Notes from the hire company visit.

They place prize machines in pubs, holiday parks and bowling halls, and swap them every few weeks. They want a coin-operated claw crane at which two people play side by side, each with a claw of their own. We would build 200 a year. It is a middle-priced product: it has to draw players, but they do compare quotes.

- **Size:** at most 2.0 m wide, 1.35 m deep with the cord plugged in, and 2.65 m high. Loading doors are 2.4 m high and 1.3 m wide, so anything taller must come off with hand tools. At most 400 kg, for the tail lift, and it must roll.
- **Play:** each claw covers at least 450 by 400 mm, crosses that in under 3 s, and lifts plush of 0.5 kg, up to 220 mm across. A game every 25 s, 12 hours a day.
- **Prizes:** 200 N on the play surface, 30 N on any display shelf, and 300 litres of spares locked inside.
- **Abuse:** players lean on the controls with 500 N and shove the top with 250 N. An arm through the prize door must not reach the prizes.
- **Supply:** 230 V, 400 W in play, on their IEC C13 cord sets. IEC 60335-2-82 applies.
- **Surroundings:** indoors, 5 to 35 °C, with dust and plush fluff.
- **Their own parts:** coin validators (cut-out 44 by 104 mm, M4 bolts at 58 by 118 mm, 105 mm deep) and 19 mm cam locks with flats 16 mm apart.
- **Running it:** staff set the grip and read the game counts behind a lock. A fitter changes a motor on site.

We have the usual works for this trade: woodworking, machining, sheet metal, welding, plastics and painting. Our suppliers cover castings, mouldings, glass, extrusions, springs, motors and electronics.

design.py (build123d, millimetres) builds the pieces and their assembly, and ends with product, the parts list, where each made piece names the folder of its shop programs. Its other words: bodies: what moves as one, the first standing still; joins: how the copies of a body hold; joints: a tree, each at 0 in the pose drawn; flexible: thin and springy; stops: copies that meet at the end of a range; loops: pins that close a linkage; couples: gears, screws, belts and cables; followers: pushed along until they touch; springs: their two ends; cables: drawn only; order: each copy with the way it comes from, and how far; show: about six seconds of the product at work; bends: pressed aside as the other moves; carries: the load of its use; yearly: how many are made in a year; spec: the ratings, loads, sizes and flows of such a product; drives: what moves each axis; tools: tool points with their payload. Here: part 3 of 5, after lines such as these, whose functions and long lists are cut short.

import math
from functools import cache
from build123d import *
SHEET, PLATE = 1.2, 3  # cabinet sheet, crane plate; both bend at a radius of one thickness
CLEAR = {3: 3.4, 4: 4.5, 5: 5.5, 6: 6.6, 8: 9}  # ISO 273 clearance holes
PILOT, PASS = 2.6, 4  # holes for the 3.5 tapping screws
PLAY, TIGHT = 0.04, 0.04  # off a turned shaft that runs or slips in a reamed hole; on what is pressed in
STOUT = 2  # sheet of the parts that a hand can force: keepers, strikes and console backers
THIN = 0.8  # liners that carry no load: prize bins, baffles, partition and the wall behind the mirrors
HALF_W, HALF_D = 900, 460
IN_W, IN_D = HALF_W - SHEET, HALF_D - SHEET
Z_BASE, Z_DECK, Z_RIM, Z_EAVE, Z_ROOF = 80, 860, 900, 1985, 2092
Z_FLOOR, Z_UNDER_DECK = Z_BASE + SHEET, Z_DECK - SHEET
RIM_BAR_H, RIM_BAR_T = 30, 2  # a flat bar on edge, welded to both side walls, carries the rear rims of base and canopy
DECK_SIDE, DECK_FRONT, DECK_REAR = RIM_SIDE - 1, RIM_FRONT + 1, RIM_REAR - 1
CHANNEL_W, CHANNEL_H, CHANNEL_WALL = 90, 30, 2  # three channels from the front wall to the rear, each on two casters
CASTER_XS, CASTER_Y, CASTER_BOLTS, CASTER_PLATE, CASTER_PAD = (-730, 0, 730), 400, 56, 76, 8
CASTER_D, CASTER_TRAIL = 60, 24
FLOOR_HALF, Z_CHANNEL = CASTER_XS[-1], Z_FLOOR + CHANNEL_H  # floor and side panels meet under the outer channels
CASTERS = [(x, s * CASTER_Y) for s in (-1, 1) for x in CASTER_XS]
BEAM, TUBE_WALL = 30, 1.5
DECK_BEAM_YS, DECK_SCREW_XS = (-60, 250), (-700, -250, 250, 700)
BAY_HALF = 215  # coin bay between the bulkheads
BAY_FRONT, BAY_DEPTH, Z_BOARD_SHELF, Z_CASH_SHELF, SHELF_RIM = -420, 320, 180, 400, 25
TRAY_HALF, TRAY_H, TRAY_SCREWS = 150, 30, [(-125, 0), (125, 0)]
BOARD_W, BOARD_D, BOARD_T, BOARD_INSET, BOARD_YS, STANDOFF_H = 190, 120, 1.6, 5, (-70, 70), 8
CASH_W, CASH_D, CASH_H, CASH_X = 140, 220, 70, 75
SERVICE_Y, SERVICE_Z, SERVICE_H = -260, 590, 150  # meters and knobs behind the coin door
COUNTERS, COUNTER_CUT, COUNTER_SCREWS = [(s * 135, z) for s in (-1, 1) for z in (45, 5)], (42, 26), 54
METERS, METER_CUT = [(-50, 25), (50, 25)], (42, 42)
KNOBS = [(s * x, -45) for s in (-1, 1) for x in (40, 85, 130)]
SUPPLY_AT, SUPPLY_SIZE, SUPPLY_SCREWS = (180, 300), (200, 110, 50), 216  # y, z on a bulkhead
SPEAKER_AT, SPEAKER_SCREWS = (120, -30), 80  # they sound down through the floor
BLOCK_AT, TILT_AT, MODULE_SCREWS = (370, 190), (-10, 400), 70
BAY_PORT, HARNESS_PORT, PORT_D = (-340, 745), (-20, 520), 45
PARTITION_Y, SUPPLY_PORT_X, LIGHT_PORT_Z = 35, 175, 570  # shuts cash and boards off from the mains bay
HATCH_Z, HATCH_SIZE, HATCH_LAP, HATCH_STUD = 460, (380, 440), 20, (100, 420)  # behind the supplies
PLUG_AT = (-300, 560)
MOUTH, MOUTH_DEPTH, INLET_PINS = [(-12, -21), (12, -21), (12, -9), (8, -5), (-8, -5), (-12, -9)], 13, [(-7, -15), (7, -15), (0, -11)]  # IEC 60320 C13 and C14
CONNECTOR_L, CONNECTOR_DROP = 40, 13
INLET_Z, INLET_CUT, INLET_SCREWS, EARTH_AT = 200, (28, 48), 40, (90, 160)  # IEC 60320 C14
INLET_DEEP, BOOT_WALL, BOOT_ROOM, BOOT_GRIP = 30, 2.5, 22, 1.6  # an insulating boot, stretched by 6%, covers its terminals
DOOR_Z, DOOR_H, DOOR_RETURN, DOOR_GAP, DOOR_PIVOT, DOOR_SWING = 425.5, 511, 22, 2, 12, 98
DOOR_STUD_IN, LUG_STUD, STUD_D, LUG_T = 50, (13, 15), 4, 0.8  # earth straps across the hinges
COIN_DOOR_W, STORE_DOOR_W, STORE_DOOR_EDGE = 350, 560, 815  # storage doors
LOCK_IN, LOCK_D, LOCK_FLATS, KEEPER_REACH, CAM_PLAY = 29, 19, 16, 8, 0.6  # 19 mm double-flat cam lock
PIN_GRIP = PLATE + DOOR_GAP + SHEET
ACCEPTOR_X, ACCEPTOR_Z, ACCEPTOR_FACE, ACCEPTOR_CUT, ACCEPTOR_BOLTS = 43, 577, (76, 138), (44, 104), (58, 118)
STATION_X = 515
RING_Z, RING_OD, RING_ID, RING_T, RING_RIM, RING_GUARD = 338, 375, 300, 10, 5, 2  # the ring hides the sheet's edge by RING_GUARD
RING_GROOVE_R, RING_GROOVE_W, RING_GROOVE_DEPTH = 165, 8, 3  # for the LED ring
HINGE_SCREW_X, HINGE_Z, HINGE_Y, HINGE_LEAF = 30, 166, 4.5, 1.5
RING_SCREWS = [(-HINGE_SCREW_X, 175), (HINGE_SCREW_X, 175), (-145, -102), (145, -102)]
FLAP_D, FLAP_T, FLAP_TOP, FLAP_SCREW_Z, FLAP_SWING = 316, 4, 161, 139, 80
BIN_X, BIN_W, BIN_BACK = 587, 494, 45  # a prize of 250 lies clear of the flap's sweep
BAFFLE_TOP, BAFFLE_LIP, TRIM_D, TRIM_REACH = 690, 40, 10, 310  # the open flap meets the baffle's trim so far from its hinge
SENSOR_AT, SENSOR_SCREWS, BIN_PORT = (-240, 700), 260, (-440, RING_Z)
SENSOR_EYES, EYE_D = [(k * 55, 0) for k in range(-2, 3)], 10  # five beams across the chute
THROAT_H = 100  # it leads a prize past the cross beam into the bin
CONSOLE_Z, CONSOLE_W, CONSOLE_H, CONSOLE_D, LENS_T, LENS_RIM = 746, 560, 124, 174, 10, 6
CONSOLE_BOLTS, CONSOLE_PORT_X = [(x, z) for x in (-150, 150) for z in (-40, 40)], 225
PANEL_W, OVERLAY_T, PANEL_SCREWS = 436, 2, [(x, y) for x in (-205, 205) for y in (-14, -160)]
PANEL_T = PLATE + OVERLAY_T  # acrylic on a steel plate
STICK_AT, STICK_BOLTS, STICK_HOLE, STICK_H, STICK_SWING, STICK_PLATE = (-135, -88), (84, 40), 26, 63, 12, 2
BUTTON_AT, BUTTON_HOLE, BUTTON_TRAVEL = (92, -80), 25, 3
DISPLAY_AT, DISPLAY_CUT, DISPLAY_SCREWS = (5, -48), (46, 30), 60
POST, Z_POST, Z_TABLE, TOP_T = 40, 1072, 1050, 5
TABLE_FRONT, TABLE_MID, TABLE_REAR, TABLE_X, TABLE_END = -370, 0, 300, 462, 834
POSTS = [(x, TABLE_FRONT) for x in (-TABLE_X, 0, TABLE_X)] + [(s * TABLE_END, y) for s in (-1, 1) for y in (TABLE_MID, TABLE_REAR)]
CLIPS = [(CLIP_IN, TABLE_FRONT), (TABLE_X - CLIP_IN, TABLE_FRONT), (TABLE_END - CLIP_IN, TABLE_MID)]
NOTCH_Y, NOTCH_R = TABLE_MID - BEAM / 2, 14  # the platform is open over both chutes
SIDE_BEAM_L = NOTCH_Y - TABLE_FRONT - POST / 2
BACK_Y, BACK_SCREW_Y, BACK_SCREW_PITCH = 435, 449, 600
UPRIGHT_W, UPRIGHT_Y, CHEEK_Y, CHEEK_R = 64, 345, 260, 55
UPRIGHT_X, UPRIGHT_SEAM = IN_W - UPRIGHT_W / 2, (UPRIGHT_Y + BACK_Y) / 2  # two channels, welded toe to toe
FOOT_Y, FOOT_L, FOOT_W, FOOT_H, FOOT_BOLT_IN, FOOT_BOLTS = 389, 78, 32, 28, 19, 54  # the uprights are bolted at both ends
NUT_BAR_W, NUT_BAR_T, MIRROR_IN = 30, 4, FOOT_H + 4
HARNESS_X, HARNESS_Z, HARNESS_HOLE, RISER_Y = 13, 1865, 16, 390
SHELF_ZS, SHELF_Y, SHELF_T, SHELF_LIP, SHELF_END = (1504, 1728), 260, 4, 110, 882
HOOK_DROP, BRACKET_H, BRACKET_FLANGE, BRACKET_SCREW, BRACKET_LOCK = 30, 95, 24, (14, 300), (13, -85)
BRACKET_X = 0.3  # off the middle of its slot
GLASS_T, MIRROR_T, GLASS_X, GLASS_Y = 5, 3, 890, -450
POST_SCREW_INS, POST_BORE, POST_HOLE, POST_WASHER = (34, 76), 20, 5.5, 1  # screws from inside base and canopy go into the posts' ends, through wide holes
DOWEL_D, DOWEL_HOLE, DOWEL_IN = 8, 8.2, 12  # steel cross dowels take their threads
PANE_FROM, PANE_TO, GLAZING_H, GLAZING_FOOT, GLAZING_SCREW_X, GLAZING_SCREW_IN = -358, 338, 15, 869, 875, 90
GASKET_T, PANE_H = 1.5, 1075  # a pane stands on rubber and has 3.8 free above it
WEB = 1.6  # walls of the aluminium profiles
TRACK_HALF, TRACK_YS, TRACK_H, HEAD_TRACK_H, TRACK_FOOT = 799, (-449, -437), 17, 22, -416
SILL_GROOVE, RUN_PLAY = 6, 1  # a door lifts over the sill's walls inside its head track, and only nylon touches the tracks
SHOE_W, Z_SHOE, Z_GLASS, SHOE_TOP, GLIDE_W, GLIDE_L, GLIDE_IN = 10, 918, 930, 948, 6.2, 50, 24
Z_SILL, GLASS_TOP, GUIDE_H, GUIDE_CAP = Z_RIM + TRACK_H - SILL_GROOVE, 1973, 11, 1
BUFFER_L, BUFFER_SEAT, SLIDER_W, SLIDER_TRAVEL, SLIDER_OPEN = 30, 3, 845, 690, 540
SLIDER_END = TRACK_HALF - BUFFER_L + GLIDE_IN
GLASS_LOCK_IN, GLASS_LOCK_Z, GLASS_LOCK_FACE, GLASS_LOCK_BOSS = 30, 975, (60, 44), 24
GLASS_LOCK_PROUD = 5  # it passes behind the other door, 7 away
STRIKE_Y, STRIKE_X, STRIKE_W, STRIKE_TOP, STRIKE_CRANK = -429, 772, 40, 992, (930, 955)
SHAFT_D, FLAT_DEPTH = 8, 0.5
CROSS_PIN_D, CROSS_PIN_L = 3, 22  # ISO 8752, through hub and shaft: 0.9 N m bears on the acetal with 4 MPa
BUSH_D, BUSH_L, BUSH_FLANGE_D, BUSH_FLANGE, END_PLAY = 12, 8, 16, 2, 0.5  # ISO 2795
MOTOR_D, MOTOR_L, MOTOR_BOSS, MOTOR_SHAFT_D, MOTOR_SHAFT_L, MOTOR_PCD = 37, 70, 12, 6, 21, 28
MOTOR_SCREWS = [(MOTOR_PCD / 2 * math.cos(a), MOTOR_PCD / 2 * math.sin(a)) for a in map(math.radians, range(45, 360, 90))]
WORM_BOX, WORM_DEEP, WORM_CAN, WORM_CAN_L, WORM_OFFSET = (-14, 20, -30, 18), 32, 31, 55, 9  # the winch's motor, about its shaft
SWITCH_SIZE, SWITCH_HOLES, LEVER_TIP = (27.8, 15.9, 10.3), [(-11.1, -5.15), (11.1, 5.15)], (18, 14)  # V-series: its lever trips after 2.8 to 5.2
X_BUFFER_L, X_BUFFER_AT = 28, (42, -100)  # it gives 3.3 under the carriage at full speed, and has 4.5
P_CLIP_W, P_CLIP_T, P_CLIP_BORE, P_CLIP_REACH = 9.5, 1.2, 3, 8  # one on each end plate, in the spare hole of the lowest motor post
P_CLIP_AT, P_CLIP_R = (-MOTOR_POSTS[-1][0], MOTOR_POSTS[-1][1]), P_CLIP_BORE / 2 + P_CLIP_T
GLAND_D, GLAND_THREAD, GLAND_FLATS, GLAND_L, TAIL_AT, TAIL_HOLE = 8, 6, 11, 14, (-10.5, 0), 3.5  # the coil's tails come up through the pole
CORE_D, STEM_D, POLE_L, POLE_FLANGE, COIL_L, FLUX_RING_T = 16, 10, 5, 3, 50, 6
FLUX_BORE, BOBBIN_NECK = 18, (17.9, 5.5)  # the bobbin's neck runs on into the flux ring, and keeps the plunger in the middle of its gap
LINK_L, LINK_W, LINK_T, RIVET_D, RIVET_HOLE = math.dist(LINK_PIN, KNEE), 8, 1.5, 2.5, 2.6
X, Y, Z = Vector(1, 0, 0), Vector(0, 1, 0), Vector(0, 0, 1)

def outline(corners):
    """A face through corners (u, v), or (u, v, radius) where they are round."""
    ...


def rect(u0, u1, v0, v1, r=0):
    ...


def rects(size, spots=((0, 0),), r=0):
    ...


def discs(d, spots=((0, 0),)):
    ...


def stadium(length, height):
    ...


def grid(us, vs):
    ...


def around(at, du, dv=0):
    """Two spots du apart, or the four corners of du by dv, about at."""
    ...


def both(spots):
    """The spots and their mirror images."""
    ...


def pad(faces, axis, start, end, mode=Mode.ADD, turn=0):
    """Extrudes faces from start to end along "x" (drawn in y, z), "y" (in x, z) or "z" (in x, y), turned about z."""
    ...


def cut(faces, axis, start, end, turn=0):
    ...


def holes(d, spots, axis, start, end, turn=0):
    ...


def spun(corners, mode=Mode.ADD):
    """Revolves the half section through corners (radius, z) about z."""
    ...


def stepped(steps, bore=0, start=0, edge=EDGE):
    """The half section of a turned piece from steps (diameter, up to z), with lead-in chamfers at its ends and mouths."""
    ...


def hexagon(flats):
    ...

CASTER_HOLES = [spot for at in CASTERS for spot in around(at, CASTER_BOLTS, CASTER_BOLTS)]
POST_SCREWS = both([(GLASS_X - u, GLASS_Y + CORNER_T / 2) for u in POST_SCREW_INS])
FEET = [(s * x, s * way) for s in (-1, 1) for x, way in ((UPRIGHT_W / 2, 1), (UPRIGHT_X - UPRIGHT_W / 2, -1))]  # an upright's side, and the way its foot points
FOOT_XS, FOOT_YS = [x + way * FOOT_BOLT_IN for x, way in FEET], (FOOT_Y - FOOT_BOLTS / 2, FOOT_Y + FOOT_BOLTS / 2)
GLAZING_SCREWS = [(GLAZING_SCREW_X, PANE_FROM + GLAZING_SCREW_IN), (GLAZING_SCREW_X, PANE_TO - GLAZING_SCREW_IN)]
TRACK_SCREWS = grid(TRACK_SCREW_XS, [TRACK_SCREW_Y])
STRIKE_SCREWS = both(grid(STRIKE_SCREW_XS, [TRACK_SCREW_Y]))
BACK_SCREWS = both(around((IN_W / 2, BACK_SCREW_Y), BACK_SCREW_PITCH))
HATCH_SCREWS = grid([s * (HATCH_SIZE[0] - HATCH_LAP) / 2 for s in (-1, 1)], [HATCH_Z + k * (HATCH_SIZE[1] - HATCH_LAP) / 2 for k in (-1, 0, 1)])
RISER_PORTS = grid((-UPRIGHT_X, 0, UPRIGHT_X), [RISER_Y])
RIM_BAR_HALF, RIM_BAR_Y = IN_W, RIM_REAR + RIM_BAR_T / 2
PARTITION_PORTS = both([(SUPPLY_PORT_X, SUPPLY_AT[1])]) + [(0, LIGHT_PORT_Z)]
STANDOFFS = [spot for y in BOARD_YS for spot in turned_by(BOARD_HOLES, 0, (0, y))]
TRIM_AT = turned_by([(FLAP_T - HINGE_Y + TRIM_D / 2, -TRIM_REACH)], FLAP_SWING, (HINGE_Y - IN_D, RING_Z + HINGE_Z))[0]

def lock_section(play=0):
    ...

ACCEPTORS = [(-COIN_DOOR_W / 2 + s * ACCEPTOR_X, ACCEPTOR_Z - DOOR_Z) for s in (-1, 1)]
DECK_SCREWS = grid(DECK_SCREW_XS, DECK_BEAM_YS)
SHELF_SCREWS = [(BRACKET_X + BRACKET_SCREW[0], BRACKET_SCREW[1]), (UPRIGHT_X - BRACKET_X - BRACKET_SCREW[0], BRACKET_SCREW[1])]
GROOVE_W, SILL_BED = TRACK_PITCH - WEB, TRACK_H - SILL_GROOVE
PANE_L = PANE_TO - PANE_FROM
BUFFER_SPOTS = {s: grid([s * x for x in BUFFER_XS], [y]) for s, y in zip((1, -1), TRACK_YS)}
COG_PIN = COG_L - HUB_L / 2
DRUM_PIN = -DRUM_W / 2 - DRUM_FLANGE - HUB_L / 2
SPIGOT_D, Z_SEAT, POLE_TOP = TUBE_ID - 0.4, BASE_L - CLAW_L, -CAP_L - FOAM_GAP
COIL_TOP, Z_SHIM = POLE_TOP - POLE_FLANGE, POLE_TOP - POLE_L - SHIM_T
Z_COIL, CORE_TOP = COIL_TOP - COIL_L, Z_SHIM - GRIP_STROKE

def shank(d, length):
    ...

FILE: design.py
@cache
def make_stop_pin(length):
    with BuildPart() as part:
        spun(stepped([(4 + 2 * TIGHT, PLATE), (4, length)]))
    return part.part


@cache
def make_anchor_pin(length):
    with BuildPart() as part:
        spun(stepped([(4 + 2 * TIGHT, PLATE), (4, length), (7, length + 1.5)]))
    return part.part


@cache
def make_rivet(grip):
    with BuildPart() as part:
        head = [(RIVET_D / 2, 0), (2.2, 0), (1.2, 1.5), (0, 1.5)]
        spun([(r, -grip - z) for r, z in head[::-1]] + head)
    return part.part


@cache
def make_block(x, y, z):
    """Panes, lamps and rubber blocks, standing on z = 0."""
    with BuildPart() as part:
        Box(x, y, z, align=(Align.CENTER, Align.CENTER, Align.MIN))
    return part.part


@cache
def make_bush():
    with BuildPart() as part:
        spun(stepped([(BUSH_D + TIGHT, 0), (BUSH_FLANGE_D, BUSH_FLANGE)], SHAFT_D, BUSH_FLANGE - BUSH_L, 0.3))
    return part.part


@cache
def make_gearmotor():
    """About its mounting face; the can points to -z."""
    with BuildPart() as part:
        spun(stepped([(12, 3 - MOTOR_L), (MOTOR_D - 1.2, -24), (MOTOR_D, 0), (MOTOR_BOSS, PLATE - 0.8)], start=-MOTOR_L))
        pad(rects((3, 0.6), [(0, -13), (0, 13)]), "z", -MOTOR_L, 3 - MOTOR_L)  # solder tags
        holes(MOTOR_SHAFT_D + 0.06, [(0, 0)], "z", -12, PLATE)
        holes(3, MOTOR_SCREWS, "z", -6, 0)
    return part.part


@cache
def make_winch_motor():
    """About its mounting face; the worm's motor lies along -y."""
    with BuildPart() as part:
        can, end = (WORM_OFFSET, -WORM_DEEP / 2), WORM_BOX[2] - WORM_CAN_L
        pad(rect(*WORM_BOX, 4), "z", -WORM_DEEP, 0)
        pad(discs(WORM_CAN, [can]), "y", end, WORM_BOX[2] + 4)
        pad(rects((0.6, 3), around(can, 20)), "y", end - 3, end)  # solder tags
        pad(discs(MOTOR_BOSS), "z", 0, PLATE - 0.8)
        holes(MOTOR_SHAFT_D + 0.06, [(0, 0)], "z", -12, PLATE)
        holes(3, MOTOR_SCREWS, "z", -6, 0)
    return part.part


@cache
def make_gearmotor_shaft():
    with BuildPart() as part:
        spun(stepped([(MOTOR_SHAFT_D, MOTOR_SHAFT_L)], start=-11.9))
        cut(rect(MOTOR_SHAFT_D / 2 - FLAT_DEPTH, MOTOR_SHAFT_D, -3, 3), "z", MOTOR_SHAFT_L - 14, MOTOR_SHAFT_L)
    return part.part


@cache
def make_limit_switch():
    with BuildPart() as part:
        length, high, thick = SWITCH_SIZE
        pad(rects((length, high), r=2.8), "z", -thick / 2, thick / 2)
        pad([rect(-length / 2 - 6, 0, v - 0.25, v + 0.25) for v in (-2.5, 3)], "z", -2.4, 2.4)  # 4.8 mm tabs
        holes(3.1, SWITCH_HOLES, "z", -thick, thick)
        cut(rect(-10, -9.6, high / 2 - 4, high), "z", -2.15, 2.15)  # the lever's seat
    return part.part


@cache
def make_switch_lever(tip):
    with BuildPart() as part:
        top, (tip_u, tip_v) = SWITCH_SIZE[1] / 2, tip
        pad(outline([(-10, top - 4), (-9.6, top - 4), (-9.6, top + 1.6), (tip_u, tip_v - 0.4), (tip_u, tip_v), (-10, top + 2)]), "z", -2.15, 2.15)
    return part.part


@cache
def make_buffer():
    with BuildPart() as part:
        spun(shank(4, 10) + [(6, 0), (6, X_BUFFER_L, 1.5), (0, X_BUFFER_L)])
    return part.part


@cache
def make_grommet(hole, wall):
    """For a wall from z = 0."""
    with BuildPart() as part:
        spun(stepped([(hole + 3, 0), (hole, wall), (hole + 1.4, wall + 1.5)], hole - 4, -1.5, 0.2))
    return part.part


@cache
def make_p_clip():
    """About its screw, on z = 0; its loop lies toward +x, and the lead runs along y."""
    with BuildPart() as part:
        loop, half = [(P_CLIP_REACH, P_CLIP_R)], P_CLIP_W / 2
        pad(rect(-half, P_CLIP_REACH, -half, half), "z", 0, 2 * P_CLIP_T)
        pad(discs(2 * P_CLIP_R, loop), "y", -half, half)
        holes(P_CLIP_BORE, loop, "y", -half, half)
        holes(CLEAR[3], [(0, 0)], "z", 0, 2 * P_CLIP_T)
    return part.part


@cache
def make_module(length, width, high, screws, hole=PASS):
    """A cased unit that stands on z = 0, with a screw lug at each end."""
    with BuildPart() as part:
        pad(rects((length, width), r=2), "z", 0, high)
        pad(rects((screws + 10, 12), r=3), "z", 0, 2)
        holes(hole, around((0, 0), screws), "z", 0, 2)
    return part.part


@cache
def make_power_supply():
    with BuildPart() as part:
        length, width, high = SUPPLY_SIZE
        add(make_module(*SUPPLY_SIZE, SUPPLY_SCREWS))
        cut(rects((4, 70), grid(range(-60, 61, 12), [0]), 1.5), "z", high - 1, high)  # vents
        cut(rects((1, width), around((0, 0), length - 36)), "z", high - 1, high)  # seams of the terminal covers
    return part.part


@cache
def make_panel_unit(cut_size, deep, screws, proud=4):
    """A unit that goes through a panel from the front; its flange lies on z = 0."""
    with BuildPart() as part:
        pad(rects((cut_size[0] - 0.6, cut_size[1] - 0.6), r=1.5), "z", -deep, proud)
        pad(rects((screws + 10, cut_size[1] + 6), r=3), "z", 0, 2)
        cut(rects((cut_size[0] - 10, cut_size[1] - 12), r=1), "z", proud - 1, proud)
        holes(PASS, around((0, 0), screws), "z", 0, 2)
    return part.part

@cache
def make_mains_inlet():
    with BuildPart() as part:
        add(make_panel_unit(INLET_CUT, INLET_DEEP, INLET_SCREWS))
        cut(outline(MOUTH), "z", -MOUTH_DEPTH, 4)
        pad(rects((2, 4), INLET_PINS), "z", -MOUTH_DEPTH, -1)
        pad(rects((16, 11), [(0, 11)], 1), "z", 0, 7)  # two-pole rocker
    return part.part


@cache
def make_inlet_boot():
    """In the inlet's frame; it grips the inlet's body, and the mains lead leaves through its end."""
    with BuildPart() as part:
        inside, end = [side - 0.6 - BOOT_GRIP for side in INLET_CUT], -INLET_DEEP - BOOT_ROOM
        pad(rects([side + 2 * BOOT_WALL for side in inside], r=3), "z", end - BOOT_WALL, -2 * SHEET)
        cut(rects(inside, r=1.5), "z", end, 0)
        holes(7.5, [(0, BLOCK_AT[1] + 5 - INLET_Z)], "z", end - BOOT_WALL, end)
    return part.part


@cache
def make_cord_connector():
    """The cord set's IEC 60320 C13 end, in the inlet's frame; its contacts grip the three pins."""
    with BuildPart() as part:
        pad(outline([(0.96 * u, 0.96 * (v + CONNECTOR_DROP) - CONNECTOR_DROP) for u, v in MOUTH]), "z", -MOUTH_DEPTH, 5)
        pad(rects((27, 19), [(0, -CONNECTOR_DROP)], 4), "z", 5, CONNECTOR_L)
        cut(rects((2 - TIGHT, 4 - TIGHT), INLET_PINS), "z", -MOUTH_DEPTH, 0)
    return part.part


@cache
def make_earth_lug():
    with BuildPart() as part:
        pad(Pos(5, 0) * stadium(18, 8), "z", 0, LUG_T)
        holes(4.3, [(0, 0)], "z", 0, LUG_T)
    return part.part


@cache
def make_mains_plug():
    """Lying on z = 0; its cord leaves toward +x."""
    with BuildPart() as part:
        pad(rects((36, 36), [(0, 18)], 12), "x", -20, 20)
        pad(discs(4.8, around((0, 18), 19)), "x", -39, -20)  # CEE 7/7
    return part.part


@cache
def make_potentiometer():
    with BuildPart() as part:
        spun(stepped([(20, 0), (8, 7), (6, 18)], start=-10))
    return part.part


@cache
def make_knob():
    with BuildPart() as part:
        spun(stepped([(18, 3), (14, 14)]))
        holes(6 - TIGHT, [(0, 0)], "z", 0, 10)
    return part.part


@cache
def make_speaker():
    with BuildPart() as part:
        pad(rects((SPEAKER_SCREWS + 18, SPEAKER_SCREWS + 18), r=10), "z", 0, 2)
        spun([(0, 2), (46, 2), (24, 24), (30, 24), (30, 40), (0, 40)])
        spun([(0, 0), (43, 0), (14, 20), (0, 16)], Mode.SUBTRACT)
        holes(PASS, around((0, 0), SPEAKER_SCREWS, SPEAKER_SCREWS), "z", 0, 2)
    return part.part


@cache
def make_chute_sensor():
    """Emitter or receiver; its eyes look to -z."""
    with BuildPart() as part:
        pad(rects((SENSOR_SCREWS + 14, 28), r=3), "z", 0, 18)
        holes(EYE_D - 4, SENSOR_EYES, "z", 0, 2)
        holes(3, around((0, 0), SENSOR_SCREWS), "z", 0, 9)
    return part.part


@cache
def make_edge_trim():
    """About the edge that it covers, which comes from +z."""
    with BuildPart() as part:
        pad(discs(TRIM_D), "x", 2 - BIN_W / 2, BIN_W / 2 - 2)
        cut(rect(-THIN / 2, THIN / 2, 0, TRIM_D), "x", -BIN_W / 2, BIN_W / 2)
    return part.part


@cache
def make_caster_fork():
    with BuildPart() as part:
        axle = (CASTER_TRAIL, CASTER_D / 2 - Z_BASE)
        pad(rects((CASTER_PLATE, CASTER_PLATE), r=6), "z", -PLATE, 0)
        pad(discs(46), "z", -14, -PLATE)
        leg = outline([(-18, -12), (22, -12), (axle[0] + 12, axle[1] - 9, 9), (axle[0] - 10, axle[1] - 9, 9)])
        for s in (-1, 1):
            pad(leg, "y", s * 13, s * 15.5)
        pad(discs(8, [axle]), "y", -18, 18)
        pad(outline([(18, -12), (70, -22), (70, -19), (18, -9)]), "y", -11, 11)  # brake pedal
        holes(CLEAR[8], around((0, 0), CASTER_BOLTS, CASTER_BOLTS), "z", -PLATE, 0)
    return part.part


@cache
def make_caster_wheel():
    with BuildPart() as part:
        r = CASTER_D / 2
        spun([(4.05, -12.5), (9, -12.5), (11, -8), (r - 10, -8), (r - 8, -12), (r, -12, 4), (r, 12, 4), (r - 8, 12), (r - 10, 8), (11, 8), (9, 12.5), (4.05, 12.5)])
    return part.part


CAM_Z = DOOR_RETURN + STOUT + CAM_PLAY  # the cam turns behind the keeper's tongue


@cache
def make_lock_barrel():
    """About the door's face; z points inward."""
    with BuildPart() as part:
        pad(lock_section(), "z", 0, CAM_Z - 1)
        spun([(0, -4), (9.5, -4), (12, -1), (12, 0), (0, 0)])
        holes(12.1, [(0, 0)], "z", -4, CAM_Z)
    return part.part


@cache
def make_lock_plug():
    with BuildPart() as part:
        pad(discs(12), "z", -4, CAM_Z)
        pad(rects((6, 6)), "z", CAM_Z, CAM_Z + 1.9)
        cut(rects((1.6, 8)), "z", -4, 4)  # keyway
        holes(4, [(0, 0)], "z", CAM_Z - 8, CAM_Z + 2)
    return part.part


@cache
def make_lock_cam():
    with BuildPart() as part:
        pad(rect(1 - LOCK_IN, 9, -9, 9, 6), "z", CAM_Z, CAM_Z + 2)
        cut(rects((6.1, 6.1)), "z", CAM_Z, CAM_Z + 2)
    return part.part


@cache
def make_coin_acceptor():
    """About the door's face; z points to the player."""
    with BuildPart() as part:
        pad(rects(ACCEPTOR_FACE, r=8), "z", 0, 4)
        pad(rects((ACCEPTOR_CUT[0] - 1, ACCEPTOR_CUT[1] - 1), r=2), "z", -105, 0)
        pad(rects((18, 42), [(10, 30)], 6), "z", 4, 9)
        cut(rects((3, 29), [(10, 30)]), "z", -10, 9)  # coin slot
        pad(rects((16, 20), [(-12, 0)], 3), "z", 4, 14)  # reject button
        pad(rects((34, 34), [(0, -33)], 5), "z", 4, 12)
        cut(rects((28, 26), [(0, -31)], 4), "z", -14, 12)  # return cup
        holes(CLEAR[4], around((0, 0), *ACCEPTOR_BOLTS), "z", 0, 4)
    return part.part


@cache
def make_hinge_leaf():
    """About the hinge's axis, along x; y points into the cabinet."""
    with BuildPart() as part:
        half = HINGE_SCREW_X + 12
        pad(rect(-HINGE_Y, HINGE_LEAF - HINGE_Y, 3.4, 17), "x", -half, half)
        for s in (-1, 1):
            pad(discs(6), "x", s * 20.2, s * half)
            pad(rect(-HINGE_Y, -1, 0, 4), "x", s * 20.2, s * half)
        pad(discs(3), "x", -half, half)
        holes(CLEAR[4], [(x, z - HINGE_Z) for x, z in RING_SCREWS[:2]], "y", -HINGE_Y, 0)
    return part.part


@cache
def make_hinge_swing_leaf():
    with BuildPart() as part:
        half, face = HINGE_SCREW_X + 12, FLAP_T - HINGE_Y
        pad(rect(face, face + HINGE_LEAF, FLAP_SCREW_Z - HINGE_Z - 7, -3.4), "x", -half, half)
        pad(discs(6), "x", -20, 20)
        pad(rect(face, face + HINGE_LEAF, -4, 0), "x", -20, 20)
        holes(3.1, [(0, 0)], "x", -half, half)
        holes(CLEAR[4], around((0, FLAP_SCREW_Z - HINGE_Z), 2 * HINGE_SCREW_X), "y", face, face + HINGE_LEAF)
    return part.part


STICK_PIVOT = -8


@cache
def make_joystick_base():
    """About the middle of its plate's top, which is 95 x 65."""
    with BuildPart() as part:
        pad(rects((95, 65), r=4), "z", -STICK_PLATE, 0)
        pad(rects((62, 62), r=4), "z", -34, -STICK_PLATE)
        with Locations((0, 0, STICK_PIVOT)):
            Sphere(8.05, mode=Mode.SUBTRACT)
        spun([(0, STICK_PIVOT), (5, STICK_PIVOT), (8, 0), (0, 0)], Mode.SUBTRACT)
        holes(CLEAR[4], around((0, 0), *STICK_BOLTS), "z", -STICK_PLATE, 0)
    return part.part


@cache
def make_joystick_stick():
    with BuildPart() as part:
        with Locations((0, 0, STICK_PIVOT)):
            Sphere(8)
        spun([(0, STICK_PIVOT), (4.5, STICK_PIVOT), (4.5, STICK_H - 10), (3, STICK_H - 10), (3, STICK_H), (0, STICK_H)])
    return part.part


@cache
def make_joystick_ball():
    with BuildPart() as part:
        with Locations((0, 0, 16.5)):
            Sphere(17.5)
        holes(40, [(0, 0)], "z", -2, 0)
        holes(6, [(0, 0)], "z", 0, 12)
    return part.part


@cache
def make_button_bezel():
    with BuildPart() as part:
        spun([(0, -45), (9, -45), (9, -26), (12, -26), (12, 0), (41, 0), (41, 5), (35, 11), (32.2, 11), (32.2, 3), (0, 3)])
    return part.part


@cache
def make_button_cap():
    with BuildPart() as part:
        spun([(0, 3 + BUTTON_TRAVEL), (32, 3 + BUTTON_TRAVEL), (32, 14, 2), (18, 18, 60), (0, 19)])
    return part.part


@cache
def make_display():
    with BuildPart() as part:
        pad(rects((DISPLAY_SCREWS + 12, 38), r=2), "z", -8, 0)
        pad(rects((DISPLAY_CUT[0] - 1, DISPLAY_CUT[1] - 1), r=1), "z", 0, PANEL_T + 1)
        holes(3, around((0, 0), DISPLAY_SCREWS), "z", -8, 0)
    return part.part


@cache
def make_post_cap():
    with BuildPart() as part:
        pad(rects((POST, POST), r=2 * TUBE_WALL), "z", 0, 3)
        pad(rects([POST - 2 * TUBE_WALL + TIGHT] * 2, r=TUBE_WALL), "z", -14, 0)
        cut(rects((POST - 7, POST - 7), r=1), "z", -14, 0)
    return part.part


@cache
def make_door_glass():
    with BuildPart() as part:
        pad(rect(-SLIDER_W / 2, SLIDER_W / 2, Z_GLASS, GLASS_TOP, 2), "y", -GLASS_T / 2, GLASS_T / 2)
        holes(20, [(SLIDER_W / 2 - GLASS_LOCK_IN, GLASS_LOCK_Z)], "y", -GLASS_T, GLASS_T)
    return part.part


@cache
def make_glass_lock():
    """About the pane's front face; z points to the player."""
    with BuildPart() as part:
        pad(rects(GLASS_LOCK_FACE, r=3), "z", 0, 3)
        spun(stepped([(19, 0), (GLASS_LOCK_BOSS, GLASS_LOCK_PROUD)], start=-GLASS_T - 4))
        cut(rects((1.6, 9)), "z", -3, GLASS_LOCK_PROUD)  # keyway
    return part.part


@cache
def make_door_glide():
    with BuildPart() as part:
        pad(rects((GLIDE_L, GROOVE_W - RUN_PLAY), r=2), "z", Z_SILL, Z_SHOE)
        pad(rects((GLIDE_L - 4, GLIDE_W)), "z", Z_SHOE, Z_GLASS - WEB)
    return part.part


@cache
def make_door_guide():
    with BuildPart() as part:
        pad(rects((GLIDE_L, GROOVE_W - RUN_PLAY), r=1), "z", GLASS_TOP + GUIDE_CAP - GUIDE_H, GLASS_TOP + GUIDE_CAP)
        cut(rects((GLIDE_L, GLASS_T)), "z", GLASS_TOP - GUIDE_H, GLASS_TOP)
    return part.part


@cache
def make_door_buffer():
    with BuildPart() as part:
        pad(rects((BUFFER_L, GROOVE_W)), "z", 0, SILL_GROOVE)
        holes(PASS, [(0, 0)], "z", 0, SILL_GROOVE)
        holes(7.5, [(0, 0)], "z", BUFFER_SEAT, SILL_GROOVE)
    return part.part


@cache
def make_glazing_gasket():
    with BuildPart() as part:
        pad(rects((PANE_L, GLASS_T + 2 * GASKET_T)), "z", WEB, GLAZING_H)
        cut(rects((PANE_L, GLASS_T)), "z", WEB + GASKET_T, GLAZING_H)
    return part.part


@cache
def make_lead_gland():
    """Its thread points to -z."""
    with BuildPart() as part:
        spun([(0, -GLAND_THREAD), (GLAND_D / 2, -GLAND_THREAD), (GLAND_D / 2, 0), (5, 0), (5, GLAND_L, 2), (0, GLAND_L)])
        for start, end in ((0, 3), (5, 10)):
            pad(hexagon(GLAND_FLATS), "z", start, end)
        holes(5.1, [(0, 0)], "z", -GLAND_THREAD, GLAND_L)
    return part.part


@cache
def make_coil():
    with BuildPart() as part:
        neck_d, neck_l = BOBBIN_NECK
        spun(stepped([(neck_d, Z_COIL), (SPIGOT_D - 0.3, Z_COIL + 2), (SPIGOT_D - 2, COIL_TOP - 2), (SPIGOT_D - 0.3, COIL_TOP)], CORE_D + 0.3, Z_COIL - neck_l, 0.3))
    return part.part


# ================================================================ layout: where each copy goes, and in which order

PLACES, BODIES, JOINS = {}, {"cabinet": []}, []
JOINTS, STOPS, COUPLES, LOOPS, FOLLOWERS, BENDS, SPRINGS, DRIVES, TOOLS, CABLES = ([] for _ in range(10))
SIDES, CRANES = {"left": -1, "right": 1}, {}


def aim(at, way=Z, x=None):
    """The place at a point whose z axis runs along way."""
    return Plane(at, x_dir=x, z_dir=way).location


def on(axis, at, spots):
    """The spots of a sketch as points of the plane axis = at."""
    return [{"x": (at, u, v), "y": (u, at, v), "z": (u, v, at)}[axis] for u, v in spots]


def join(kind, copies, *others):
    JOINS.extend([copy, other, kind] for copy in ([copies] if isinstance(copies, str) else copies) for other in others)


class Bench:
    """A sub-assembly in a frame of its own: its copies, the bodies that they move with, and its steps."""

    def __init__(self, name, frame=Location(), body="cabinet"):
        self.name, self.frame, self.body, self.steps = name, frame, body, []

    def point(self, at):
        return [round(v, 4) for v in (self.frame * Pos(at)).position]

    def way(self, way):
        return [round(v, 6) for v in (self.frame * Pos(way)).position - self.frame.position]

    def copy(self, piece, place, body=None):
        PLACES.setdefault(piece, []).append(self.frame * place)
        name = f"{piece}-{len(PLACES[piece])}"
        BODIES.setdefault(body or self.body, []).append(name)
        return name

    def step(self, copies, way=None, travel=0):
        """way is the side that they come from, or a list of moves from their place outward."""
        how = {} if way is None else {"path": [self.way(v) for v in way]} if isinstance(way, list) else {"from": self.way(way), "travel": travel}
        self.steps.append({"put": copies, **how})
        return copies

    def put(self, piece, place=Location(), way=None, travel=0, body=None):
        return self.step([self.copy(piece, place, body)], way, travel)[0]

    def several(self, piece, places, way, travel, body=None):
        return self.step([self.copy(piece, place, body) for place in places], way, travel)

    def unit(self, parts, way=None, travel=0):
        return self.step([self.copy(*part) for part in parts], way, travel)

    def screws(self, piece, points, way, body=None, path=None):
        return self.several(piece, [aim(at, way) for at in points], path or way, 35, body)

    def take(self, group, way=None, travel=0):
        self.steps.append({"group": group.name, "steps": group.steps})
        self.step([f"@{group.name}"], way, travel)

    def joint(self, name, kind, parent, at, axis, limits=None, moves=None, **more):
        JOINTS.append({"name": name, "type": kind, "on": parent, "moves": moves or name, "at": self.point(at), "axis": self.way(axis),
                       **({"range": list(limits)} if limits else {}), **more})


def stop(joint, at, *between):
    STOPS.append({"joint": joint, "at": at, "between": list(between)})


SHORT, LONG = "Tapping screw 3.5x9.5", "Tapping screw 3.5x13"
TRAVEL_SWITCH = ("Travel switch", "Travel lever")
DOORS = {"coin door": ("Coin door", COIN_DOOR_W, Pos(COIN_DOOR_W / 2, -HALF_D, DOOR_Z)),
         "left store door": ("Storage door", STORE_DOOR_W, Pos(-STORE_DOOR_EDGE, HALF_D, DOOR_Z) * Rot(0, 0, 180)),
         "right store door": ("Storage door", STORE_DOOR_W, Pos(STORE_DOOR_EDGE, HALF_D, DOOR_Z) * Rot(180, 0, 0))}
KEEPERS, WALLS, TRIMS, BUFFERS, UP_THE_BIN = {}, {}, {}, {}, [100 * Y, 750 * Z]


def strap_ends(door):
    """Place, way and sheet thickness of the studs in a door's top edge and in its upper hinge lug."""
    up = Vector(door.way(Z))
    return ((Vector(-DOOR_STUD_IN, DOOR_PIVOT) + up * DOOR_H / 2, -up, SHEET),
            (Vector(-DOOR_PIVOT - LUG_STUD[0], SHEET) + up * (DOOR_H / 2 + DOOR_GAP + LUG_STUD[1]), Y, PLATE))


def clinch_stud(bench, at, way, sheet):
    """Pressed in before coating and masked, so that its lug meets bare metal."""
    join("press", bench.put("Clinch stud", aim(at, way), -way, 15), sheet)


def fit_lug(bench, at, way, t, path):
    for piece, rise in (("Earth lug", t), ("Nyloc nut M4", t + LUG_T)):
        bench.put(piece, aim(Vector(at) + way * rise, way, -X), path)


def fit_grommet(bench, piece, at, way, sheet):
    """at: on the face that it is pushed in from, along way."""
    join("snap", bench.put(piece, aim(at, way), -way, 20), sheet)


def weld_wall(piece, doors):
    """A front or rear panel with the lugs and keepers of its doors."""
    wall = Bench(piece.lower())
    panel = wall.put(piece)
    for name in doors:
        _, width, wall.frame = DOORS[name]
        edge = DOOR_H / 2 + DOOR_GAP
        hinges = Bench(f"{name} lugs", wall.frame)
        lugs = hinges.several("Hinge lug", [Pos(-DOOR_PIVOT, DOOR_PIVOT, s * edge) * Rot(0, 90 * (1 - s), 0) for s in (1, -1)], Y, 150)
        clinch_stud(hinges, *strap_ends(wall)[1][:2], lugs[wall.way(Z)[2] < 0])
        wall.take(hinges, Y, 150)
        KEEPERS[name], WALLS[name] = wall.put("Door keeper", Pos(-width, 0, 0), Y, 150), panel
        join("weld", lugs + [KEEPERS[name]], panel)
    wall.frame = Location()
    return wall, panel


def weld_base(shop):
    """Spot welds at the flanges and laps, MIG welds at the rim bar and stitch welds at the four outer corners, which are ground; powder-coated as one."""
    floor = shop.put("Floor")
    channels = shop.several("Floor channel", [Pos(x, 0, Z_FLOOR) for x in CASTER_XS], Z, 60)
    pads = shop.several("Caster pad", [Pos(x, y, Z_FLOOR + CHANNEL_WALL) for x, y in CASTERS], Z, 60)
    join("weld", channels, floor)
    for k, channel in enumerate(channels):
        join("weld", pads[k::3], channel)
    wall, front = weld_wall("Front panel", ["coin door"])
    shop.take(wall, -Y, 100)
    bulkheads = [shop.put("Bulkhead", Pos(-BAY_HALF - SHEET, 0, 0), [-100 * X, 40 * Z, -700 * X])]
    shelves = shop.several("Bay shelf", [Pos(0, BAY_FRONT + BAY_DEPTH / 2, z) * Rot(180, 0, 0) for z in (Z_BOARD_SHELF, Z_CASH_SHELF)], X, 100)
    inside = [*shelves, shop.put("Service panel", Pos(0, SERVICE_Y, SERVICE_Z), X, 100), shop.put("Partition", Pos(0, PARTITION_Y, 0), X, 100)]
    bulkheads.append(shop.put("Bulkhead", Pos(BAY_HALF, 0, 0), [100 * X, 40 * Z, 700 * X]))
    join("weld", [floor] + channels + bulkheads, front)
    join("weld", inside + [floor], *bulkheads)
    bins = []
    for s in SIDES.values():
        prize = Bench(f"prize bin {s + 2}", Pos(s * BIN_X, 0, 0))
        walls = [prize.put("Prize bin"), prize.put("Bin side", way=X, travel=40)]
        join("weld", *walls)
        join("weld", prize.put("Baffle", way=-Y, travel=520), *walls)
        join("weld", prize.put("Bin floor", Pos(0, (BIN_BACK - IN_D) / 2, Z_CHANNEL), -Z, 60), *walls)
        backer = prize.put("Console backer", Pos(0, -IN_D, CONSOLE_Z) * Rot(0, 90 * (1 - s), 0), -Y, 60)
        shop.take(prize, Y, 1000)
        join("weld", backer, *walls)
        join("weld", [*walls, backer], front)
        bins.append(walls[s < 0])
    beams = shop.several("Cross beam", [Pos(0, y, Z_UNDER_DECK - BEAM / 2) for y in DECK_BEAM_YS], Z, 100)
    join("weld", beams, *bulkheads)
    sides = [shop.put("Left side panel", way=-X, travel=200), shop.put("Right side panel", way=X, travel=200)]
    join("weld", sides, front, *beams)
    for side, channel in zip(sides, channels[::2]):
        join("weld", side, channel)
    wall, rear = weld_wall("Rear panel", ["left store door", "right store door"])
    rim_bar = wall.put("Rim bar", Pos(0, RIM_BAR_Y, Z_RIM - SHEET - RIM_BAR_H / 2), -Y, 20)
    join("weld", rim_bar, rear)
    join("weld", wall.several("Nut bar", [Pos(x, 0, Z_RIM - SHEET - NUT_BAR_T) for x in FOOT_XS], -Z, 60), rear)
    shop.take(wall, Y, 200)
    join("weld", [floor] + channels + sides + bulkheads, rear)
    join("weld", sides, rim_bar)
    for s, bulkhead, walls in zip(SIDES.values(), bulkheads, bins):  # from here on the base is coated
        for port in (BAY_PORT, HARNESS_PORT):
            fit_grommet(shop, "Port grommet", (s * BAY_HALF, *port), s * X, bulkhead)
        fit_grommet(shop, "Port grommet", (s * (STATION_X - CONSOLE_PORT_X), -HALF_D, CONSOLE_Z), Y, front)
        fit_grommet(shop, "Sheet grommet", (s * (BIN_X - BIN_W / 2), *BIN_PORT), -s * X, walls)
        TRIMS[s] = shop.put("Edge trim", Pos(s * BIN_X, *TRIM_AT), [-10 * Z, -60 * Y, 500 * Z])
        join("glue", TRIMS[s], f"Baffle-{1 + (s > 0)}")
    for at in on("y", PARTITION_Y, PARTITION_PORTS):
        fit_grommet(shop, "Port grommet", at, Y, inside[-1])
    for at in on("z", Z_RIM, RISER_PORTS):
        fit_grommet(shop, "Port grommet", at, -Z, rear)
    for x, y in CASTERS:
        place = Pos(x, y, Z_BASE) * Rot(0, 0, (0 if x <= 0 else 90) if y < 0 else -90)
        shop.unit([("Caster fork", place), ("Caster wheel", place * aim((CASTER_TRAIL, 0, CASTER_D / 2 - Z_BASE), Y))], -Z, 100)
    shop.screws("Caster bolt", on("z", Z_BASE - PLATE, CASTER_HOLES), -Z)


def fit_electrics(shop):
    before = [300 * Z, -140 * Y, 600 * Z]  # out through the open deck, in front of the cross beam
    shop.several("Speaker", [Pos(at) for at in on("z", Z_FLOOR, both([SPEAKER_AT]))], [100 * Z, *before], 0)
    shop.screws(SHORT, on("z", Z_FLOOR + 2, both(around(SPEAKER_AT, SPEAKER_SCREWS, SPEAKER_SCREWS))), Z, path=[100 * Z, *before])
    for s in SIDES.values():
        def mount(piece, at, screws):
            """Through the hatch into the mains bay, or down through the open deck in front of the partition."""
            in_front = at[0] < PARTITION_Y
            path = [-90 * s * X, *(before if in_front else [(HATCH_Z - at[1]) * Z, 500 * Y])]
            shop.put(piece, aim((s * BAY_HALF, *at), -s * X, Y), path)
            shop.screws(SHORT, on("x", s * (BAY_HALF - 2), around(at, screws)), -s * X, path=path if in_front else None)

        mount("Power supply", SUPPLY_AT, SUPPLY_SCREWS)
        mount("Tilt switch", TILT_AT, MODULE_SCREWS)
        mount("Mains terminal block" if s > 0 else "Light controller", BLOCK_AT, MODULE_SCREWS)
        for piece, k in (("Chute sensor", -s), ("Chute emitter", s)):
            wall = s * BIN_X + k * BIN_W / 2
            shop.put(piece, aim((wall + k * THIN, *SENSOR_AT), k * X, Y), Z, 350)
            shop.screws("Screw M3x8", on("x", wall, around(SENSOR_AT, SENSOR_SCREWS)), -k * X)
    inlet_place = aim((0, HALF_D, INLET_Z), Y, -X)
    inlet = shop.put("Mains inlet", inlet_place, Y, 60)
    shop.screws(SHORT, on("y", HALF_D + 2, around((0, INLET_Z), INLET_SCREWS)), Y)
    join("press", shop.put("Inlet boot", inlet_place, [-40 * Y, (HATCH_Z - INLET_Z) * Z, 200 * Y]), inlet)
    shop.screws("Earth stud", on("y", HALF_D, [EARTH_AT]), Y)
    for piece, rise in (("Lock washer", 0), ("Earth lug", 0.5), ("Nut M4", 0.5 + LUG_T)):
        shop.put(piece, aim((EARTH_AT[0], IN_D - rise, EARTH_AT[1]), -Y, Z), [-150 * Y, 850 * Z])
    hatch, stud = Bench("hatch"), on("y", HALF_D + SHEET, [HATCH_STUD])[0]
    clinch_stud(hatch, stud, -Y, hatch.put("Service hatch"))
    fit_lug(hatch, stud, -Y, SHEET, [-30 * Y])
    shop.take(hatch, Y, 40)
    shop.screws(SHORT, on("y", HALF_D + SHEET, HATCH_SCREWS), Y)
    join("press", shop.put("Cord connector", inlet_place, Y, 30), inlet)  # it is plugged in, and held by its sprung contacts
    shop.put("Mains plug", Pos(*PLUG_AT), Y, 50)

    shop.frame = Pos(0, SERVICE_Y, SERVICE_Z)
    shop.several("Counter", [aim(at, -Y, X) for at in on("y", 0, COUNTERS)], -Y, 300)
    shop.several("Voltmeter", [aim(at, -Y, X) for at in on("y", 0, METERS)], -Y, 300)
    shop.screws(SHORT, on("y", -2, [spot for at in COUNTERS + METERS for spot in around(at, COUNTER_SCREWS)]), -Y)
    pots = shop.several("Potentiometer", [aim(at, -Y) for at in on("y", SHEET, KNOBS)], [80 * Y, 420 * Z], 0)
    shop.screws("Potentiometer nut", on("y", 0, KNOBS), -Y)
    for knob, pot in zip(shop.screws("Knob", on("y", SHEET - 8, KNOBS), -Y), pots):
        join("press", knob, pot)
    shop.frame = Location()

    tray = Bench("board tray", Pos(0, BAY_FRONT + BAY_DEPTH / 2, Z_BOARD_SHELF))
    sheet = tray.put("Board tray")
    join("press", tray.several("Standoff", [Pos(at) for at in on("z", 0, STANDOFFS)], -Z, 20), sheet)
    tray.several("Controller board", [Pos(0, y, STANDOFF_H) for y in BOARD_YS], Z, 60)
    tray.screws("Screw M3x6", on("z", STANDOFF_H + BOARD_T, STANDOFFS), Z)
    shop.take(tray, -Y, 400)
    shop.screws(SHORT, [tray.point(at) for at in on("z", SHEET, TRAY_SCREWS)], Z, path=[60 * Z, -300 * Y])
    boxes = shop.several("Cash box", [Pos(s * CASH_X, BAY_FRONT + CASH_D / 2, Z_CASH_SHELF) for s in (-1, 1)], -Y, 300)
    join("rests", boxes, "Bay shelf-2")


def fit_prize_door(shop, side, x):
    ring = Bench(f"{side} ring", aim((x, -HALF_D, RING_Z), -Y, X))
    body = ring.put("Light ring")
    join("glue", ring.put("LED ring", Pos(0, 0, RING_GROOVE_DEPTH - 2), -Z, 20), body)
    join("glue", ring.put("Ring face", Pos(0, 0, RING_T), Z, 20), body)
    shop.take(ring, -Y, 40)
    shop.screws("Screw M4x10", [ring.point(at) for at in on("z", -SHEET, RING_SCREWS[2:])], Y, path=UP_THE_BIN)
    name = f"{side} flap"
    flap = Bench(name, ring.frame, name)
    pane = flap.put("Prize flap", Pos(0, 0, -SHEET) if x > 0 else Pos(0, 0, -SHEET - FLAP_T) * Rot(0, 180, 0))
    hinge = Pos(0, HINGE_Z, -SHEET - HINGE_Y) * Rot(-90, 0, 0)
    flap.unit([("Hinge leaf", hinge, "cabinet"), ("Hinge swing leaf", hinge)], -Z, 30)
    bolts = around((0, FLAP_SCREW_Z), 2 * HINGE_SCREW_X)
    flap.screws("Screw M4x12", on("z", -SHEET, bolts), Z)
    flap.screws("Nyloc nut M4", on("z", -SHEET - FLAP_T - HINGE_LEAF, bolts), -Z)
    shop.take(flap, UP_THE_BIN)
    shop.screws("Screw M4x12", [ring.point(at) for at in on("z", -SHEET - HINGE_LEAF, RING_SCREWS[:2])], Y, path=UP_THE_BIN)
    flap.joint(name, "hinge", "cabinet", hinge.position, X, (0, FLAP_SWING), holds_by="hand")
    stop(name, 0, pane, "Front panel-1")
    stop(name, FLAP_SWING, pane, TRIMS[SIDES[side]])


def fit_console(shop, side, x):
    console = Bench(f"{side} console", Pos(x, -HALF_D, CONSOLE_Z))
    shell = console.put("Console shell")
    ribs = [console.put("Console rib", way=Y, travel=20)]
    join("weld", console.several("Weld nut", [aim(at, -Y, X) for at in on("y", -PLATE, CONSOLE_BOLTS)], -Y, 200), ribs[0])
    ribs.append(console.put("Console rib", Pos(0, PLATE - CONSOLE_D, 0), -Y, 20))
    join("weld", ribs, shell)
    join("glue", console.put("Short lamp", Pos(0, 34 - CONSOLE_D, SHEET - CONSOLE_H / 2), [40 * Z, -80 * Y]), shell)
    lens = console.put("Console lens", aim((0, -CONSOLE_D, 0), -Y, X), -Y, 20)
    join("glue", lens, ribs[1])
    join("glue", console.put("Console face", aim((0, -CONSOLE_D - LENS_T, 0), -Y, X), -Y, 20), lens)

    controls = Bench(f"{side} controls", console.frame * Pos(0, 0, CONSOLE_H / 2))
    plate, studs = controls.put("Control plate"), around(STICK_AT, *STICK_BOLTS)
    join("press", controls.several("Joystick stud", [aim(at, -Z) for at in on("z", PLATE, studs)], Z, 20), plate)  # flush, before coating
    controls.put("Control panel", Pos(0, 0, PLATE), Z, 20)
    stick, button = f"{side} joystick", f"{side} button"
    controls.unit([("Joystick base", Pos(*STICK_AT)), ("Joystick stick", Pos(*STICK_AT), stick)], -Z, 80)
    controls.screws("Nyloc nut M4", on("z", -STICK_PLATE, studs), -Z)
    controls.put("Joystick ball", Pos(*STICK_AT, STICK_H - 10), Z, 30, stick)
    bezel, cap = controls.unit([("Button bezel", Pos(*BUTTON_AT, PANEL_T)), ("Button cap", Pos(*BUTTON_AT, PANEL_T), button)], Z, 60)
    controls.put("Button nut", aim((*BUTTON_AT, 0), -Z), -Z, 60)
    controls.put("Display", Pos(*DISPLAY_AT), -Z, 60)
    controls.screws("Screw M3x12", on("z", PANEL_T, around(DISPLAY_AT, DISPLAY_SCREWS)), Z)
    console.take(controls, Z, 60)
    console.screws(LONG, on("z", CONSOLE_H / 2 + PANEL_T, PANEL_SCREWS), Z)
    shop.take(console, -Y, 40)
    shop.screws("Screw M6x12", [console.point(at) for at in on("y", SHEET + STOUT, CONSOLE_BOLTS)], Y, path=UP_THE_BIN)
    swing = (-STICK_SWING, STICK_SWING)
    controls.joint(stick, "ball", "cabinet", (*STICK_AT, STICK_PIVOT), Z, swing, holds_by="hand")
    controls.joint(button, "slide", "cabinet", (*BUTTON_AT, PANEL_T), -Z, (0, BUTTON_TRAVEL), holds_by="hand")
    stop(button, BUTTON_TRAVEL, cap, bezel)


def hang_door(shop, name):
    piece, width, frame = DOORS[name]
    leaf, lock = Bench(name, frame, name), f"{name} lock"
    sheet = leaf.put(piece)
    on_door, on_lug = strap_ends(leaf)
    clinch_stud(leaf, *on_door[:2], sheet)
    fit_lug(leaf, *on_door, [20 * on_door[1], 40 * Y])
    shop.frame = frame
    fit_lug(shop, *on_lug, [30 * Y, 90 * on_door[1] - 30 * X, -80 * Y])
    shop.frame = Location()
    at = aim((LOCK_IN - width, 0, 0), Y, X)
    barrel, plug = leaf.unit([("Lock barrel", at), ("Lock plug", at, lock)], -Y, 40)
    leaf.put("Lock nut", at * Pos(0, 0, SHEET), Y, 40)
    if piece == "Coin door":
        leaf.several("Coin acceptor", [aim(p, -Y, X) for p in on("y", 0, ACCEPTORS)], -Y, 120)
        bolts = [spot for p in ACCEPTORS for spot in around(p, *ACCEPTOR_BOLTS)]
        leaf.screws("Screw M4x12", on("y", -4, bolts), -Y)
        leaf.several("Nyloc nut M4", [aim(p, Y, Z) for p in on("y", SHEET, bolts)], Y, 120)
    x, y, _ = leaf.point((-DOOR_PIVOT, DOOR_PIVOT, 0))
    inward, low = Vector(leaf.way(Y)), DOOR_Z - DOOR_H / 2
    shop.put("Hinge washer", Pos(x, y, low - DOOR_GAP), Z, 20)
    shop.take(leaf, -inward, 150)

    def from_above(z, clear):
        """Down through the open deck, and along the door's inside."""
        return [clear * inward, (Z_DECK - 80 - z) * Z, 110 * inward, 200 * Z]

    for z in (low + SHEET, low + DOOR_H + DOOR_GAP + PLATE):
        shop.put("Hinge pin", Pos(x, y, z), [20 * Z, *from_above(z + 20, 17)])
        shop.put("Clip 5", aim((x, y, z - PIN_GRIP - 1.025), Z, -inward), from_above(z, 17))
    shop.put("Lock cam", frame * at, from_above(DOOR_Z, 6), body=lock)
    shop.screws("Screw M4x8", [leaf.point((LOCK_IN - width, CAM_Z + 2, 0))], inward, lock, from_above(DOOR_Z, 10))
    leaf.joint(name, "hinge", "cabinet", (-DOOR_PIVOT, DOOR_PIVOT, 0), Z, (0, DOOR_SWING), after={lock: 90}, holds_by="hand")
    leaf.joint(lock, "hinge", name, at.position, Y, (0, 90), holds_by=[barrel, plug])
    stop(name, 0, sheet, KEEPERS[name])
    stop(name, DOOR_SWING, sheet, WALLS[name])

def fit_deck(shop):
    deck = Bench("deck")
    tray, z = deck.put("Deck", Pos(0, 0, Z_UNDER_DECK)), Z_TABLE - BEAM / 2
    throats = [Pos(0, 0, Z_DECK - THROAT_H / 2) * Rot(0, 90 * (1 - s), 0) for s in SIDES.values()]
    join("weld", deck.several("Chute throat", throats, -Z, 20), tray)
    posts = deck.several("Platform post", [Pos(x, y, Z_DECK) for x, y in POSTS], Z, 60)
    join("weld", posts + deck.several("Side kerb", [Pos(s * (DECK_SIDE - SHEET / 2), 0, 0) for s in (-1, 1)], Z, 60), tray)
    join("weld", deck.put("Rear kerb", way=Y, travel=20), tray)
    mid, rear = deck.several("Long beam", [Pos(0, y, z) for y in (TABLE_MID, TABLE_REAR)], Z, 60)
    join("weld", mid, posts[3], posts[5])
    join("weld", rear, posts[4], posts[6])
    for k, s in enumerate((-1, 1)):
        join("weld", deck.put("Front beam", Pos(s * TABLE_X / 2, TABLE_FRONT, z), Z, 60), *posts[k:k + 2])
        join("weld", deck.put("End beam", Pos(s * TABLE_END, (TABLE_MID + TABLE_REAR) / 2, z) * Rot(0, 0, 90), Z, 60), *posts[3 + 2 * k:5 + 2 * k])
    for post, (x, _) in zip(posts, POSTS[:3]):
        join("weld", deck.put("Side beam", Pos(x, NOTCH_Y - SIDE_BEAM_L / 2, z) * Rot(0, 0, 90), Z, 60), post, mid)
    for cap, post in zip(deck.several("Post cap", [Pos(x, y, Z_POST) for x, y in POSTS], Z, 30), posts):
        join("press", cap, post)
    shop.take(deck, Z, 160)
    shop.screws(SHORT, on("z", Z_DECK, DECK_SCREWS), Z)


def fit_rear_frame(shop):
    frame = Bench("rear frame")
    walls = [frame.put("Back wall", Pos(-IN_W / 2, 0, 0)), frame.put("Back wall", Pos(IN_W / 2, 0, 0), X, 20)]
    backs, uprights = (frame.several(piece, [Pos(x, 0, 0) for x in (-UPRIGHT_X, 0, UPRIGHT_X)], -Y, 40) for piece in ("Upright back", "Upright"))
    for back, upright in zip(backs, uprights):
        join("weld", back, upright)
    for (x, way), k in zip(FEET, (1, 0, 1, 2)):
        places = [aim((x, FOOT_Y, z), up, way * X) for z, up in ((Z_RIM, Z), (Z_EAVE, -Z))]
        join("weld", frame.several("Upright foot", places, way * X, 40), backs[k], uprights[k])
    for s, wall in zip(SIDES.values(), walls):
        join("weld", wall, backs[1], backs[1 + s])
        join("weld", frame.put("Cheek", Pos(s * (HALF_W - SHEET / 2), 0, 0), s * X, 20), backs[1 + s], uprights[1 + s])
    for s, wall in zip(SIDES.values(), walls):  # from here on the frame is coated
        join("glue", frame.put("Mirror", aim((s * UPRIGHT_X / 2, BACK_Y, (Z_RIM + Z_EAVE) / 2), -Y, X), -Y, 120), wall)
        fit_grommet(frame, "Sheet grommet", (s * (UPRIGHT_X - HARNESS_X), UPRIGHT_Y, HARNESS_Z), Y, uprights[1 + s])
    shop.take(frame, Z, 200)
    shop.screws("Screw M6x12", on("z", Z_RIM + PLATE, grid(FOOT_XS, FOOT_YS)), Z, path=[250 * Z, -900 * Y])
    shop.screws(SHORT, on("z", Z_RIM + THIN, BACK_SCREWS), Z)
    shop.several("Platform top", [Pos(0, 0, Z_TABLE + TOP_T) * Rot(0, 180, 0), Pos(0, 0, Z_TABLE)], [70 * Z, -900 * Y], 0)
    shop.several("Platform clip", [Pos(at) for at in on("z", Z_TABLE + TOP_T, both(CLIPS))], Z, 40)
    shop.screws("Tapping screw 3.5x16", on("z", Z_TABLE + TOP_T + PLATE, both(CLIPS)), Z)
    for z in SHELF_ZS:
        for side, s in SIDES.items():
            xs = [x + s * BRACKET_X for x in (-s * UPRIGHT_X, 0)]
            shop.several(f"{side.title()} bracket", [Pos(x, 0, z) for x in xs], [6 * Z, -60 * Y], 0)
            shop.screws(SHORT, [(x + s * BRACKET_LOCK[0], UPRIGHT_Y - SHEET, z + BRACKET_LOCK[1]) for x in xs], -Y)
        for side, s in SIDES.items():
            shop.put(f"{side.title()} shelf", Pos(0, 0, z), -Y, 200)
            shop.screws(SHORT, on("z", z + SHELF_T, [(s * x, y) for x, y in SHELF_SCREWS]), Z)


def glazing_place(s, z):
    return Pos(s * (GLASS_X - GLASS_T / 2), (PANE_FROM + PANE_TO) / 2, z) * Rot(0, 0, s * 90)


def screw_post(shop, s, z, way, path):
    points = [Vector(x, y, z) for x, y in POST_SCREWS if x * s > 0]
    reach = SHEET + DOWEL_IN - (DOWEL_HOLE - DOWEL_D) / 2
    shop.several("Cross dowel", [aim(at - way * reach, Y, Z) for at in points], -Y, 20)
    shop.screws("Post washer", points, way, path=path)
    shop.screws("Screw M4x20", [at + way * POST_WASHER for at in points], way, path=path)


def fit_glass(shop):
    """The sill, the corner posts and the side panes with both their channels: the canopy then lands on flat faces only."""
    shop.put("Sill track", Pos(0, 0, Z_RIM), Z, 30)
    shop.screws(SHORT, on("z", Z_RIM + WEB, TRACK_SCREWS), Z)
    shop.unit([(f"{side.title()} strike", Pos(s * STRIKE_X, 0, 0)) for side, s in SIDES.items()], Z, 30)
    shop.screws(SHORT, on("z", Z_RIM + WEB + STOUT, STRIKE_SCREWS), Z)
    for side, s in SIDES.items():
        BUFFERS[s] = shop.several("Door buffer", [Pos(at) for at in on("z", Z_SILL, BUFFER_SPOTS[s])], [10 * Z, -60 * Y], 0)
        shop.screws(SHORT, on("z", Z_SILL + BUFFER_SEAT, BUFFER_SPOTS[s]), Z, path=[20 * Z, -60 * Y])

        def lined_channel(label, place):
            glazing = Bench(f"{side} {label} glazing", place)
            channel, gasket = glazing.put("Glazing channel"), glazing.put("Glazing gasket", way=Z, travel=20)
            join("glue", gasket, channel)
            return glazing, gasket

        glazing, gasket = lined_channel("lower", glazing_place(s, Z_RIM))
        shop.take(glazing, [15 * Z, -100 * Y, 60 * s * X])
        shop.screws(SHORT, on("z", Z_RIM + WEB, [(s * u, v) for u, v in GLAZING_SCREWS]), Z)
        join("glue", shop.put("Side pane", glazing_place(s, Z_RIM + WEB + GASKET_T), Z, 1100), gasket)  # bedded in silicone
        shop.take(lined_channel("upper", glazing_place(s, Z_EAVE) * Rot(0, 180, 0))[0], Z, 30)

        shop.put("Corner post", Pos(s * GLASS_X, GLASS_Y, 0) if s > 0 else Pos(-GLASS_X, GLASS_Y, Z_RIM + Z_EAVE) * Rot(0, 180, 0), Z, 1100)
        screw_post(shop, s, Z_RIM - SHEET, -Z, [-20 * Z, -100 * s * X, -50 * Z, 100 * Y, 400 * Z])  # reached through the chute


def hang_glass_doors(shop):
    """Last of all: each door goes up into the head track and swings in over the sill, and its glides slide into its shoe."""
    for (side, s), y, opened in zip(SIDES.items(), TRACK_YS[::-1], (0, SLIDER_OPEN)):
        name, glide_x = f"{side} glass door", SLIDER_W / 2 - GLIDE_IN - GLIDE_L / 2
        slider = Bench(name, Pos(s * (SLIDER_END - SLIDER_W / 2) - opened, y, 0), name)
        shoe = slider.put("Door shoe")
        glass = slider.put("Door glass", Rot(0, 0, 90 * (s - 1)), Z, 30)
        join("glue", [shoe] + slider.several("Door guide", [Pos(k * glide_x, 0, 0) for k in (-1, 1)], Z, 30), glass)
        x = s * (SLIDER_W / 2 - GLASS_LOCK_IN)
        slider.put("Glass lock", aim((x, -GLASS_T / 2, GLASS_LOCK_Z), -Y, X), -Y, 20)
        slider.put("Glass lock nut", aim((x, GLASS_T / 2, GLASS_LOCK_Z), Y), Y, 20)
        shop.take(slider, [-(GUIDE_H + 2) * Z, -200 * Y])
        shop.steps[-1]["turn"] = {"at": slider.point((0, 0, GLASS_TOP + GUIDE_CAP - GUIDE_H / 2)), "axis": [1, 0, 0], "angle": -2}
        glides = [shop.put("Door glide", slider.frame * Pos(k * glide_x, 0, 0), [(SLIDER_W / 2 + GLIDE_L - k * glide_x) * X, 10 * Z, -100 * Y], body=name) for k in (-1, 1)]
        join("glue", glides, shoe)
        limits = (opened, opened - s * SLIDER_TRAVEL)
        slider.joint(name, "slide", "cabinet", (0, 0, Z_SHOE), X, sorted(limits), lifts_off=True)
        for limit, glide, buffer in zip(limits, glides[::-s], BUFFERS[s]):
            stop(name, limit, glide, buffer)


def cross_pin(bench, place, z, hub, body):
    """Driven through a hub and the shaft of its body."""
    at = place * aim((-CROSS_PIN_L / 2, 0, z), X)
    join("press", bench.put("Cross pin", at, at.z_axis.direction, 30, body), hub, BODIES[body][0])


def fit_hub(bench, piece, at, hub_way, come_from, travel, body, pin_way=Z):
    place = aim(at, hub_way, pin_way)
    copy = bench.put(piece, place, come_from, travel, body)
    cross_pin(bench, place, {"Cog": COG_PIN, "Drum": DRUM_PIN}[piece], copy, body)
    return copy
